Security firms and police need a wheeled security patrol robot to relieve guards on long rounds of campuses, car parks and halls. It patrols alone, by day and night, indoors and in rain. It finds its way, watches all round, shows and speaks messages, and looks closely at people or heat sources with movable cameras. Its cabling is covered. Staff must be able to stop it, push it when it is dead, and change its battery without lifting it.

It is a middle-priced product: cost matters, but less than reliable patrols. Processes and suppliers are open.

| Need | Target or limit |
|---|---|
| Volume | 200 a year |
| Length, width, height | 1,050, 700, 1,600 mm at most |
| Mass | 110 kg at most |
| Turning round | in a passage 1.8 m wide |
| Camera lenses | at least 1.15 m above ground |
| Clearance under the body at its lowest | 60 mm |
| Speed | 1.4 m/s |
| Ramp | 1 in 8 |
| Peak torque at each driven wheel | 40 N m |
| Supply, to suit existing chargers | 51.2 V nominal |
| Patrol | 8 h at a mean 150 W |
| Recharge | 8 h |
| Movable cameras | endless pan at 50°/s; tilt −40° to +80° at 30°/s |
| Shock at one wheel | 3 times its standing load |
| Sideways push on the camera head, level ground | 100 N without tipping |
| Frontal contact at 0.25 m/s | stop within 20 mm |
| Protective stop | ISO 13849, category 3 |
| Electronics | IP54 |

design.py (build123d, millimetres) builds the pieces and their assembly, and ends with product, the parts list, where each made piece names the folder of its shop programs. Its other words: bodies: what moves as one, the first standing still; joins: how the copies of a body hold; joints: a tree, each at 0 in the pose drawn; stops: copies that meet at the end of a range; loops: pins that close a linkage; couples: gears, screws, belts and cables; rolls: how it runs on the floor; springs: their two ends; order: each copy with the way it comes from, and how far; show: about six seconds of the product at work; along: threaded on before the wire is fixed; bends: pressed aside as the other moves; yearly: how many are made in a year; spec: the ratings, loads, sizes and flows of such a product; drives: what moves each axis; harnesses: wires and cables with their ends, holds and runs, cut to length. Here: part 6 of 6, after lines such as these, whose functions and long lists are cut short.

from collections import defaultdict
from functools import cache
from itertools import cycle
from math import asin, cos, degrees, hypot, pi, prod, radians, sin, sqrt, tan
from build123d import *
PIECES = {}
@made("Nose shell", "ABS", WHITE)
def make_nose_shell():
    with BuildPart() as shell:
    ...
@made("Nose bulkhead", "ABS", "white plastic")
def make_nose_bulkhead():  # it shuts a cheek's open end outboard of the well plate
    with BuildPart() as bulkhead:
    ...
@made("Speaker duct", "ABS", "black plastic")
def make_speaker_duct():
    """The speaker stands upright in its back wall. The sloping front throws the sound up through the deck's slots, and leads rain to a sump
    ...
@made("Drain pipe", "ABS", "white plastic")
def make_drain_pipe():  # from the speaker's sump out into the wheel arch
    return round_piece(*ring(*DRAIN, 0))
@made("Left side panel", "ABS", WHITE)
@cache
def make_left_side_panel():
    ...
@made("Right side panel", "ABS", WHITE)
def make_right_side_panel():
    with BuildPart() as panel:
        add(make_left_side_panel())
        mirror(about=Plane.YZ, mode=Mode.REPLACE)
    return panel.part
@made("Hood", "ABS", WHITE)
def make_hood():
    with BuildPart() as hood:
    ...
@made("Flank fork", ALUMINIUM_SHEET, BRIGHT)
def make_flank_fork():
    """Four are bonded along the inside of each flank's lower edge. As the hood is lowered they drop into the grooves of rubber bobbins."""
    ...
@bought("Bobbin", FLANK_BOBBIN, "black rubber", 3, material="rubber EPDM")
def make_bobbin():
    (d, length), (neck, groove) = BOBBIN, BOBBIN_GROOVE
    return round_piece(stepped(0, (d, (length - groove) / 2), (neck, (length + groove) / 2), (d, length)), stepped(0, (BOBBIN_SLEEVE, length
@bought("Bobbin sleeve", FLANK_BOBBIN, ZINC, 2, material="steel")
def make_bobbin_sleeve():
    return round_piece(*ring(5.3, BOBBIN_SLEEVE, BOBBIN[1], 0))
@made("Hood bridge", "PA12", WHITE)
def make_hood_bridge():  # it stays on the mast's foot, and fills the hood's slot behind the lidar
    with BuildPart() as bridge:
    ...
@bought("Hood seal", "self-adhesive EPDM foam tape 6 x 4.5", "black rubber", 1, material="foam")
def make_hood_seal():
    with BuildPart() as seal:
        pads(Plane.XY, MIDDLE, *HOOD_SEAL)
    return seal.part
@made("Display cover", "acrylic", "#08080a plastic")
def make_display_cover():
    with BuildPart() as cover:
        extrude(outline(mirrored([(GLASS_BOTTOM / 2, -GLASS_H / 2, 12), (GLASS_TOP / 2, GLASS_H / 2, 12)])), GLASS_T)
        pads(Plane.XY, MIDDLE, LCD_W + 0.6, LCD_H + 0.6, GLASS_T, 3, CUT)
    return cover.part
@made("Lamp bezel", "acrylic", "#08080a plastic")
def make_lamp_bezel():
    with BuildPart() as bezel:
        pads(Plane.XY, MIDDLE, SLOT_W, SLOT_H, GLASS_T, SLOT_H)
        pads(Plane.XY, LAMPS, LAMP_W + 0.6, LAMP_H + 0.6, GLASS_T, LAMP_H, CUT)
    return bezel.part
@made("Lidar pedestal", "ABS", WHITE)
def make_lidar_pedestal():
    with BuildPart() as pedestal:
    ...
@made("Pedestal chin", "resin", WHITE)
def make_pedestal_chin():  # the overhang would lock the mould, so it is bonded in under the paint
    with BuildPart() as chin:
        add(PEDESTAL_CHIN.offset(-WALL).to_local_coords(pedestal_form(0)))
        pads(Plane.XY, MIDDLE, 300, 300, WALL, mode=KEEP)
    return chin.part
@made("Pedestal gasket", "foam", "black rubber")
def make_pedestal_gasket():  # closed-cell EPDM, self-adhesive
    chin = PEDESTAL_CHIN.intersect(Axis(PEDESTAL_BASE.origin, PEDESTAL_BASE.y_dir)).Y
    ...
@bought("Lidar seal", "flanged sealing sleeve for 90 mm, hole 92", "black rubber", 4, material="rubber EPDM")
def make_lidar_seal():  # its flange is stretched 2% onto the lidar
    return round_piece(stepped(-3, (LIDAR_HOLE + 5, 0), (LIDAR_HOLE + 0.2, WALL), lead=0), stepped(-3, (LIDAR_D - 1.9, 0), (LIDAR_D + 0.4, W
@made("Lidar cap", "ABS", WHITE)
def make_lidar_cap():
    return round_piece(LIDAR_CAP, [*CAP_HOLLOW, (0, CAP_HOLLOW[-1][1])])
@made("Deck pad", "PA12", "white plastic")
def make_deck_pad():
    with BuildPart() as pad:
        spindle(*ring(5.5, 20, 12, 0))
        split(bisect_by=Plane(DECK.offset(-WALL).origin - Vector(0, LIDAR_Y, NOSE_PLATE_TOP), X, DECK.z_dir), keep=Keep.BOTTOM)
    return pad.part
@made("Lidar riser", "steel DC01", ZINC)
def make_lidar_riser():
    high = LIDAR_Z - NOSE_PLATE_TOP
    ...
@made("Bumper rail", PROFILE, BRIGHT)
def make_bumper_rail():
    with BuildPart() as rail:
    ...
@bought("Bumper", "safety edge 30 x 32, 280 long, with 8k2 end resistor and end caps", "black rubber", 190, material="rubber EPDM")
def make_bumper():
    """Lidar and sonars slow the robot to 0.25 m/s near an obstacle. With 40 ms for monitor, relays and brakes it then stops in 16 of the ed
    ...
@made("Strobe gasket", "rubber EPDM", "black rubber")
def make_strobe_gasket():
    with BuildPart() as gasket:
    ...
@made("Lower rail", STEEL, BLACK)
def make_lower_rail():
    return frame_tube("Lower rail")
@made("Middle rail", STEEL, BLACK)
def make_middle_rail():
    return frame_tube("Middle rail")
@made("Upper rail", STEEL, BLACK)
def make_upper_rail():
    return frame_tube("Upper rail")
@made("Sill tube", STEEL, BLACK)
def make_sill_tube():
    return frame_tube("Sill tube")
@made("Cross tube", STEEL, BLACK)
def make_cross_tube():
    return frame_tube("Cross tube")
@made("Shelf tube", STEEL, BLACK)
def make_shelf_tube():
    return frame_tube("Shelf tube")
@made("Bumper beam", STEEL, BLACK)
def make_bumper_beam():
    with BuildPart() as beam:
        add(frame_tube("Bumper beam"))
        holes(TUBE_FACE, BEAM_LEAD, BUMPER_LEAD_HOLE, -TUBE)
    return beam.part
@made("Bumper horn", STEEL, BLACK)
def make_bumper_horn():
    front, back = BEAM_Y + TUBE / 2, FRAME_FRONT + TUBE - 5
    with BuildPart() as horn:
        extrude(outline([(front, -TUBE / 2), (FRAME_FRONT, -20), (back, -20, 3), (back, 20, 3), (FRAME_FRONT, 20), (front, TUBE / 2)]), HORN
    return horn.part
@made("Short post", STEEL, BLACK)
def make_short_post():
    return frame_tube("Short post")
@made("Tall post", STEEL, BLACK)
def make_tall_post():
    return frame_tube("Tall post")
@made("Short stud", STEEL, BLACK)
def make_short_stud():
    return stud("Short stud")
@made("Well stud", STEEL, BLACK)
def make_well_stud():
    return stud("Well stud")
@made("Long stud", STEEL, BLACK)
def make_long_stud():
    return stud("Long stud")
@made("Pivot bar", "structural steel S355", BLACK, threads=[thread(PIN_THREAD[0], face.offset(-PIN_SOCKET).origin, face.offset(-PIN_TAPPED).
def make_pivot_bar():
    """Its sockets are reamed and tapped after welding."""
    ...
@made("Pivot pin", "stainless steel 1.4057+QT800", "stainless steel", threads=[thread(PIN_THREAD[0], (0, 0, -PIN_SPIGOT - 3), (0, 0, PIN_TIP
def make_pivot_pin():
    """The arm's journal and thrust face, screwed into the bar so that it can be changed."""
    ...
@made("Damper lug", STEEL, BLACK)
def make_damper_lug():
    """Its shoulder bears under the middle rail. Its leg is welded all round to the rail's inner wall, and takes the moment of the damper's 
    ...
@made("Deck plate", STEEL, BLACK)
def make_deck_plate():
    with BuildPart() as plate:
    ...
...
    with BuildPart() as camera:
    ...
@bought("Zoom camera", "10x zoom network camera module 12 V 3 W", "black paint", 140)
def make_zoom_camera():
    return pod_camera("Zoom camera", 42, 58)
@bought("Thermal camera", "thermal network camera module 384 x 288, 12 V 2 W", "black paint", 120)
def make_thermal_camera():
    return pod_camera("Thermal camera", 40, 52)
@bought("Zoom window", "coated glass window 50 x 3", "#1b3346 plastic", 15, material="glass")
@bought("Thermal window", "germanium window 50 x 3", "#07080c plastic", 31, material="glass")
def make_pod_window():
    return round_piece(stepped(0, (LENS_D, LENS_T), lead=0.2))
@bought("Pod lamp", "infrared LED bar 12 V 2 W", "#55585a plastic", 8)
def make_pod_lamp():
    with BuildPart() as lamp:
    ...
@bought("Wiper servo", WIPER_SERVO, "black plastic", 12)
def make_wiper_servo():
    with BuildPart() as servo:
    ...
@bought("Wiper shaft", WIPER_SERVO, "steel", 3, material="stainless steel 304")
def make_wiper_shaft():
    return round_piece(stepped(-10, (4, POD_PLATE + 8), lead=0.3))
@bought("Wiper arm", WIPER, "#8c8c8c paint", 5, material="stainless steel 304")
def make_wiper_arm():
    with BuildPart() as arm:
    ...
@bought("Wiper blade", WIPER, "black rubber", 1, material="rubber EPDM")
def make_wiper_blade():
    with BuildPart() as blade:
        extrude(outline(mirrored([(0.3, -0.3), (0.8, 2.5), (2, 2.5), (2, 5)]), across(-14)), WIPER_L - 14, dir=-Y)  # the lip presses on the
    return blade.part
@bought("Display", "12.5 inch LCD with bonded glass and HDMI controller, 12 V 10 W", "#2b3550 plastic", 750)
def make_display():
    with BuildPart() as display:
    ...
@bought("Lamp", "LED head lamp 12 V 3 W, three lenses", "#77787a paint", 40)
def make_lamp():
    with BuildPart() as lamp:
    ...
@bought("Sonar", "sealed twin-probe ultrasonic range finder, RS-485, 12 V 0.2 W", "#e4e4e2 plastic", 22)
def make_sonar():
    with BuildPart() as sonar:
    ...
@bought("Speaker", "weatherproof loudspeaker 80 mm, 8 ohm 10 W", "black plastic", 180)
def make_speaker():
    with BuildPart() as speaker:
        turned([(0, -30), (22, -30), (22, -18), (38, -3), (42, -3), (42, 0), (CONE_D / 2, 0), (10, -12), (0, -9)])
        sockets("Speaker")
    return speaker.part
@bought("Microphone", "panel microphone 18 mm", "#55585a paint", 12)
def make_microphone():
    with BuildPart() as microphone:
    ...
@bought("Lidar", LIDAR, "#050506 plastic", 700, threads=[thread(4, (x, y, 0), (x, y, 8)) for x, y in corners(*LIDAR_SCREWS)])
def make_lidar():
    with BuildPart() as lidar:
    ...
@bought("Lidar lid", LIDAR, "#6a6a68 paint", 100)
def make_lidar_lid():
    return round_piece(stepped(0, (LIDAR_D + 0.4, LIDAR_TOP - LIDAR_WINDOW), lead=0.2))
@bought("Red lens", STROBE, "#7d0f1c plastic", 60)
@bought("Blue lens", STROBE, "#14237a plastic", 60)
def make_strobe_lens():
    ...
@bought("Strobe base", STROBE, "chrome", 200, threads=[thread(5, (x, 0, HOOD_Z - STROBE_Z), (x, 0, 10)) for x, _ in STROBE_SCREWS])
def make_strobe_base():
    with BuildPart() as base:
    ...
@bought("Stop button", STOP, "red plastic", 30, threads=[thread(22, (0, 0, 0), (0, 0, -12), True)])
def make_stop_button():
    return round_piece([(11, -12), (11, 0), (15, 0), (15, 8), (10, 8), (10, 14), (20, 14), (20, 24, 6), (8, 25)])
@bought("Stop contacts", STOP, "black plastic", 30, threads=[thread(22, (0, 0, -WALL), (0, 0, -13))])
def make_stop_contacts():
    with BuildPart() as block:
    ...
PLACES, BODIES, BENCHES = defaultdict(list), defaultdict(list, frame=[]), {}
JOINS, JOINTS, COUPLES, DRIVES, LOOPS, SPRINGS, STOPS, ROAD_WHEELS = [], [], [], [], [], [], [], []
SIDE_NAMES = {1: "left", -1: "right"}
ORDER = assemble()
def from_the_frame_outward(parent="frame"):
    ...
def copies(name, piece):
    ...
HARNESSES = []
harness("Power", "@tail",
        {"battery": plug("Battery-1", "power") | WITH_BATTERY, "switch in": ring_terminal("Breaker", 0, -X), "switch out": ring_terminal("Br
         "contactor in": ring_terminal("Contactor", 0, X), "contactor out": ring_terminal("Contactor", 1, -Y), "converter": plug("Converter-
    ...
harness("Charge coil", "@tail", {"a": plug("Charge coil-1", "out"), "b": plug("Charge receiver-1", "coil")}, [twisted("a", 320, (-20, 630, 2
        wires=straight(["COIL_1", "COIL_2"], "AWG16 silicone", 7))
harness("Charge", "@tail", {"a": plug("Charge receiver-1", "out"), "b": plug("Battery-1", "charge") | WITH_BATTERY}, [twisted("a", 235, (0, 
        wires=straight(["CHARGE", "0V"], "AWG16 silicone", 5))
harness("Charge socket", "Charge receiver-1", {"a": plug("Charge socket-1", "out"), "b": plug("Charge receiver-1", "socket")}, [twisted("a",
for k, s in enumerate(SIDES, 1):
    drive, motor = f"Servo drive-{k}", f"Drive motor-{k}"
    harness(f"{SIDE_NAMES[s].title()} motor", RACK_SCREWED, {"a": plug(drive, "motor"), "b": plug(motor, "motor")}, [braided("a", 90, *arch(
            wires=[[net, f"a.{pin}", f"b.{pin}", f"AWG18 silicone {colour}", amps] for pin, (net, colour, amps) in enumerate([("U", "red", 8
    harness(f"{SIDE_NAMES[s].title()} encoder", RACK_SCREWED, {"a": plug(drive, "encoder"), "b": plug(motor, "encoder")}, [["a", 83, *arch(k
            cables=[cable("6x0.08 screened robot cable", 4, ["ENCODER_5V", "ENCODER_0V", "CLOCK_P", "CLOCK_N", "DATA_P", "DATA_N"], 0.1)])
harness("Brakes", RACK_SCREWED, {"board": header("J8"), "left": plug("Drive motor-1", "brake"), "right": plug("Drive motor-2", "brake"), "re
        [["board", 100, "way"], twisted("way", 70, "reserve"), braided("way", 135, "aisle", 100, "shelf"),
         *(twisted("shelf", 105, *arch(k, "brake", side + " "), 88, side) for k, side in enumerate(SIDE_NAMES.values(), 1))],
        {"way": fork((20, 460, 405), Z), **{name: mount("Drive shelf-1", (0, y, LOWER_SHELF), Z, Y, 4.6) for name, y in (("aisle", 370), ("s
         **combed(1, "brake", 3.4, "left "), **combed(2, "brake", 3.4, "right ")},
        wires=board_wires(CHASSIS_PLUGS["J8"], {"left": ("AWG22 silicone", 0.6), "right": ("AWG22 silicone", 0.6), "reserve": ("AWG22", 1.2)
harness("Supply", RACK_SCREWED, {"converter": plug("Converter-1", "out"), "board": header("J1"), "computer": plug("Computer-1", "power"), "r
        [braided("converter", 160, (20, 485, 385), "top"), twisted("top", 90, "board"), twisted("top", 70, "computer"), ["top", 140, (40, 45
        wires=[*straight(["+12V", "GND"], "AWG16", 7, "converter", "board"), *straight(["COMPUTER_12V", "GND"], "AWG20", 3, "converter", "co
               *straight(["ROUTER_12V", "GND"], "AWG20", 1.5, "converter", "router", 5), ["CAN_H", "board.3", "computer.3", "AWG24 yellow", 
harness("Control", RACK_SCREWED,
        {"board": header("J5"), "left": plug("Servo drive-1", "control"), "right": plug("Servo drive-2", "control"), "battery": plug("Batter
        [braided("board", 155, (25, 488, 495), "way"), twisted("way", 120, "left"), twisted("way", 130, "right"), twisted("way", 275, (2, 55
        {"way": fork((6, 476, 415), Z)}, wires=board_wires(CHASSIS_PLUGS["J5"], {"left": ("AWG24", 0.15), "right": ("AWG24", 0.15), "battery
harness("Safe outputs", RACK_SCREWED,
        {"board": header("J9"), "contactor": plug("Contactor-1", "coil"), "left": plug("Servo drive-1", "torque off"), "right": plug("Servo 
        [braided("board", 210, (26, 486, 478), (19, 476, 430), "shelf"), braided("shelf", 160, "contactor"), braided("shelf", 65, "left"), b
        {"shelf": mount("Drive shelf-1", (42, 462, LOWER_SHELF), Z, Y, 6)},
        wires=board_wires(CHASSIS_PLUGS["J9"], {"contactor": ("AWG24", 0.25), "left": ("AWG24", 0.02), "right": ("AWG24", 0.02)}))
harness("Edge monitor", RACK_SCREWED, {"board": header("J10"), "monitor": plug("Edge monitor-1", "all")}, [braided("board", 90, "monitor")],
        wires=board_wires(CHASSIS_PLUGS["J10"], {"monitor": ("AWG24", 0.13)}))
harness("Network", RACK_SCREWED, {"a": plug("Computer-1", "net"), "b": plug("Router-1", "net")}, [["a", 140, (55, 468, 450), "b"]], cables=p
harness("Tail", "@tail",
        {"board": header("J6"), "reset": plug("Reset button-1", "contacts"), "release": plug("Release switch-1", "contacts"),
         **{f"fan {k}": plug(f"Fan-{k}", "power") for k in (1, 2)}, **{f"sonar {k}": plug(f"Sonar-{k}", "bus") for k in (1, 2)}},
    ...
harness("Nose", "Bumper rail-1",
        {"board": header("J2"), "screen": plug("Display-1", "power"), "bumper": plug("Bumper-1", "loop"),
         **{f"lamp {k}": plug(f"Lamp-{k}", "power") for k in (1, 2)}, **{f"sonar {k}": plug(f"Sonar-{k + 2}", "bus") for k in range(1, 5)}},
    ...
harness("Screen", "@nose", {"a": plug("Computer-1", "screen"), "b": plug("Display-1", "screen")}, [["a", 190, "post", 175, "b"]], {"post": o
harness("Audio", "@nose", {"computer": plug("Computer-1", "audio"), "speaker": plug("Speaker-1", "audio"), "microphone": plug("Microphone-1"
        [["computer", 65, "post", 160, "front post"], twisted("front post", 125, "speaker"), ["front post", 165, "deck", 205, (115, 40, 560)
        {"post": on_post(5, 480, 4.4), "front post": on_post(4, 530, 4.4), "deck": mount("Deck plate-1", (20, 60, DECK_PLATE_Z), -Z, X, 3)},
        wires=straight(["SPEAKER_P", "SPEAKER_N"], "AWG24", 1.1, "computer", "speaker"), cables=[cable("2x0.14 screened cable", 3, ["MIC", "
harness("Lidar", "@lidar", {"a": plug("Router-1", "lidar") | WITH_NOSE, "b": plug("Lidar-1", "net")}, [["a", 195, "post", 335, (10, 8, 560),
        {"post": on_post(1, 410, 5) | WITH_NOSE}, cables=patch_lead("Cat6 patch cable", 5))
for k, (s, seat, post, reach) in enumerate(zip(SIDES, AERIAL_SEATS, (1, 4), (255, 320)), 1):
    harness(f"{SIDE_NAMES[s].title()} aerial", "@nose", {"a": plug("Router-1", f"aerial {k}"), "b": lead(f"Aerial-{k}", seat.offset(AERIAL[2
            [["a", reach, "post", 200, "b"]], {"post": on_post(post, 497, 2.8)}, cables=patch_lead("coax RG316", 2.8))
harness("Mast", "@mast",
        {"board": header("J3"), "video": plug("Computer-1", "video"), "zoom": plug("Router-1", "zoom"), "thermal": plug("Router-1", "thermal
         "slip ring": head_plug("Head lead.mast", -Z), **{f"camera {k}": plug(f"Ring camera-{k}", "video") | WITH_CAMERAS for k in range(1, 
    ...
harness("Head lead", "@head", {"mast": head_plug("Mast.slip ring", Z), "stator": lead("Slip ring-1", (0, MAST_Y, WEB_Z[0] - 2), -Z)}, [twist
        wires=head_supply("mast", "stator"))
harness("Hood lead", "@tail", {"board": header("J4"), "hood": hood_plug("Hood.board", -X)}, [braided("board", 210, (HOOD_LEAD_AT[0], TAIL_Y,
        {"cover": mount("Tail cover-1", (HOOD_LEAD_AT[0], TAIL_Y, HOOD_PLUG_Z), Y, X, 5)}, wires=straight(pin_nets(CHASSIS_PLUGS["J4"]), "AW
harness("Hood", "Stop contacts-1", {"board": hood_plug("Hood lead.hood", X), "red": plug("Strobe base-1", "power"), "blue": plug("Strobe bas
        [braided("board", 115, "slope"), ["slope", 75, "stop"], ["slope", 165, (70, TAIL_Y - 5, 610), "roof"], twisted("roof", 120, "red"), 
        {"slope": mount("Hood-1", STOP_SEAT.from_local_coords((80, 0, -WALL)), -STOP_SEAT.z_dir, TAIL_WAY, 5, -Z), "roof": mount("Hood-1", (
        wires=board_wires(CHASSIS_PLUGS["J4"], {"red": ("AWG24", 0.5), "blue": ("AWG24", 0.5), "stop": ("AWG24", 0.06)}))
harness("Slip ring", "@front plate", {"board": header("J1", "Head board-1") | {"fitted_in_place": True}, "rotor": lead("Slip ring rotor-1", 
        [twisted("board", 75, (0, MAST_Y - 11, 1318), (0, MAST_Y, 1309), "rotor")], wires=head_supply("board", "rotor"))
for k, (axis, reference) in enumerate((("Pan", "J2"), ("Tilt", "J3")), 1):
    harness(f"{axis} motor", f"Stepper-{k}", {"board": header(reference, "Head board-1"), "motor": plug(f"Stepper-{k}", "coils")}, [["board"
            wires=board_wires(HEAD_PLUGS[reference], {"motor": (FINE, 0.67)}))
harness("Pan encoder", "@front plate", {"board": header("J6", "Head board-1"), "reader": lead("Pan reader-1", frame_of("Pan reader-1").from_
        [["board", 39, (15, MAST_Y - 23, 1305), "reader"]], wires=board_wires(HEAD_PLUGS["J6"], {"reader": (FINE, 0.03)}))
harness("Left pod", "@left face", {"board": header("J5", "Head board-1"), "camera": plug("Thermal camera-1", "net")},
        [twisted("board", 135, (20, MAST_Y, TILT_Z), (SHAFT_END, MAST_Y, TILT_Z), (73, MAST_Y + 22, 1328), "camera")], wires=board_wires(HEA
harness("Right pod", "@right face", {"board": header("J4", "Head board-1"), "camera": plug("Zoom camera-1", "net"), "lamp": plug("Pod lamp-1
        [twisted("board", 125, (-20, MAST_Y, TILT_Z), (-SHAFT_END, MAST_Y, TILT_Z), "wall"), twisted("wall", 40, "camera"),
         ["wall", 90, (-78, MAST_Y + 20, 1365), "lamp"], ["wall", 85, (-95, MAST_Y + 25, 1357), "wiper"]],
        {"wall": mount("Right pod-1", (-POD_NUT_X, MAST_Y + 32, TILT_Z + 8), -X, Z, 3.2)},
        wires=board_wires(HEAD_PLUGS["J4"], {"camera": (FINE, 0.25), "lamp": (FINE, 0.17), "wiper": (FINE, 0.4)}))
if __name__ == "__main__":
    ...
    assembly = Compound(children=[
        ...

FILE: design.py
        *copies("Hatch gasket", make_hatch_gasket()),  # Hatch gasket
        *copies("Head hatch", make_head_hatch()),  # Head hatch
        *copies("Lid gasket", make_lid_gasket()),  # Lid gasket
        *copies("Head lid", make_head_lid()),  # Head lid
        *copies("Camera ring", make_camera_ring()),  # Camera ring
        *copies("Ring window", make_ring_window()),  # Ring window
        *copies("Pan seal", make_pan_seal()),  # Pan seal
        *copies("Cap screw M4x10", make_screw(CAP, 4, 10)),  # Cap screw M4x10
        *copies("Cap screw M4x25", make_screw(CAP, 4, 25)),  # Cap screw M4x25
        *copies("Wheel hub", make_wheel_hub()),  # Wheel hub
        *copies("Cap screw M8x20", make_screw(CAP, 8, 20)),  # Cap screw M8x20
        *copies("Tyre", make_tyre()),  # Tyre
        *copies("Rim half", make_rim_half()),  # Rim half
        *copies("Lock nut M6", make_nut(6)),  # Lock nut M6
        *copies("Pillar M4x45", make_pillar(4, 45, 10)),  # Pillar M4x45
        *copies("Lock nut M4", make_nut(4)),  # Lock nut M4
        *copies("Cap screw M8x16", make_screw(CAP, 8, 16)),  # Cap screw M8x16
        *copies("Wheel cap", make_wheel_cap()),  # Wheel cap
        *copies("Cap spokes", make_cap_spokes()),  # Cap spokes
        *copies("Small pin", make_small_pin()),  # Small pin
        *copies("Small core", make_small_core()),  # Small core
        *copies("Small tread", make_small_tread()),  # Small tread
        *copies("Small bush", make_small_bush()),  # Small bush
        *copies("Roller bracket", make_roller_bracket()),  # Roller bracket
        *copies("Large pin", make_large_pin()),  # Large pin
        *copies("Large core", make_large_core()),  # Large core
        *copies("Large tread", make_large_tread()),  # Large tread
        *copies("Large bush", make_large_bush()),  # Large bush
        *copies("Inner omni plate", make_inner_omni_plate()),  # Inner omni plate
        *copies("Omni drum", make_omni_drum()),  # Omni drum
        *copies("Outer omni plate", make_outer_omni_plate()),  # Outer omni plate
        *copies("Pillar M4x12", make_pillar(4, 12, 10)),  # Pillar M4x12
        *copies("Tie mount", make_tie_mount()),  # Tie mount
    ])

product = {
    "name": "Wheeled security patrol robot",
    "yearly": 200,
    "pieces": PIECES,
    "bodies": BODIES,
    "joins": JOINS,
    "joints": from_the_frame_outward(),
    "loops": LOOPS,
    "stops": STOPS,
    "springs": SPRINGS,
    "bends": [["Motor flap-1", f"Drive motor-{k}"] for k in (1, 2)],
    "couples": COUPLES,
    "drives": DRIVES,
    "rolls": {"along": [0, -1, 0], "wheels": ROAD_WHEELS},
    "harnesses": HARNESSES,
    "order": ORDER,
    "spec": {"grams": 90000,
             "volts": 51.2, "watts": 150, "run_hours": 8, "loads": [{"joint": f"{side} front wheel", "newton_metres": 40} for side in SIDE_NAMES.values()]},
    "show": [
        {"move": {"roll": 700, "pan": 50}, "seconds": 1.8},
        {"light": True, "move": {"pan": -60, "tilt": -30}, "seconds": 1.8},
        {"move": {"tilt": 50, "wiper": 75}, "seconds": 1.8},
        {"move": {"roll": 1400, "pan": 0, "tilt": 0, "wiper": 0}, "seconds": 1.6},
    ],
}
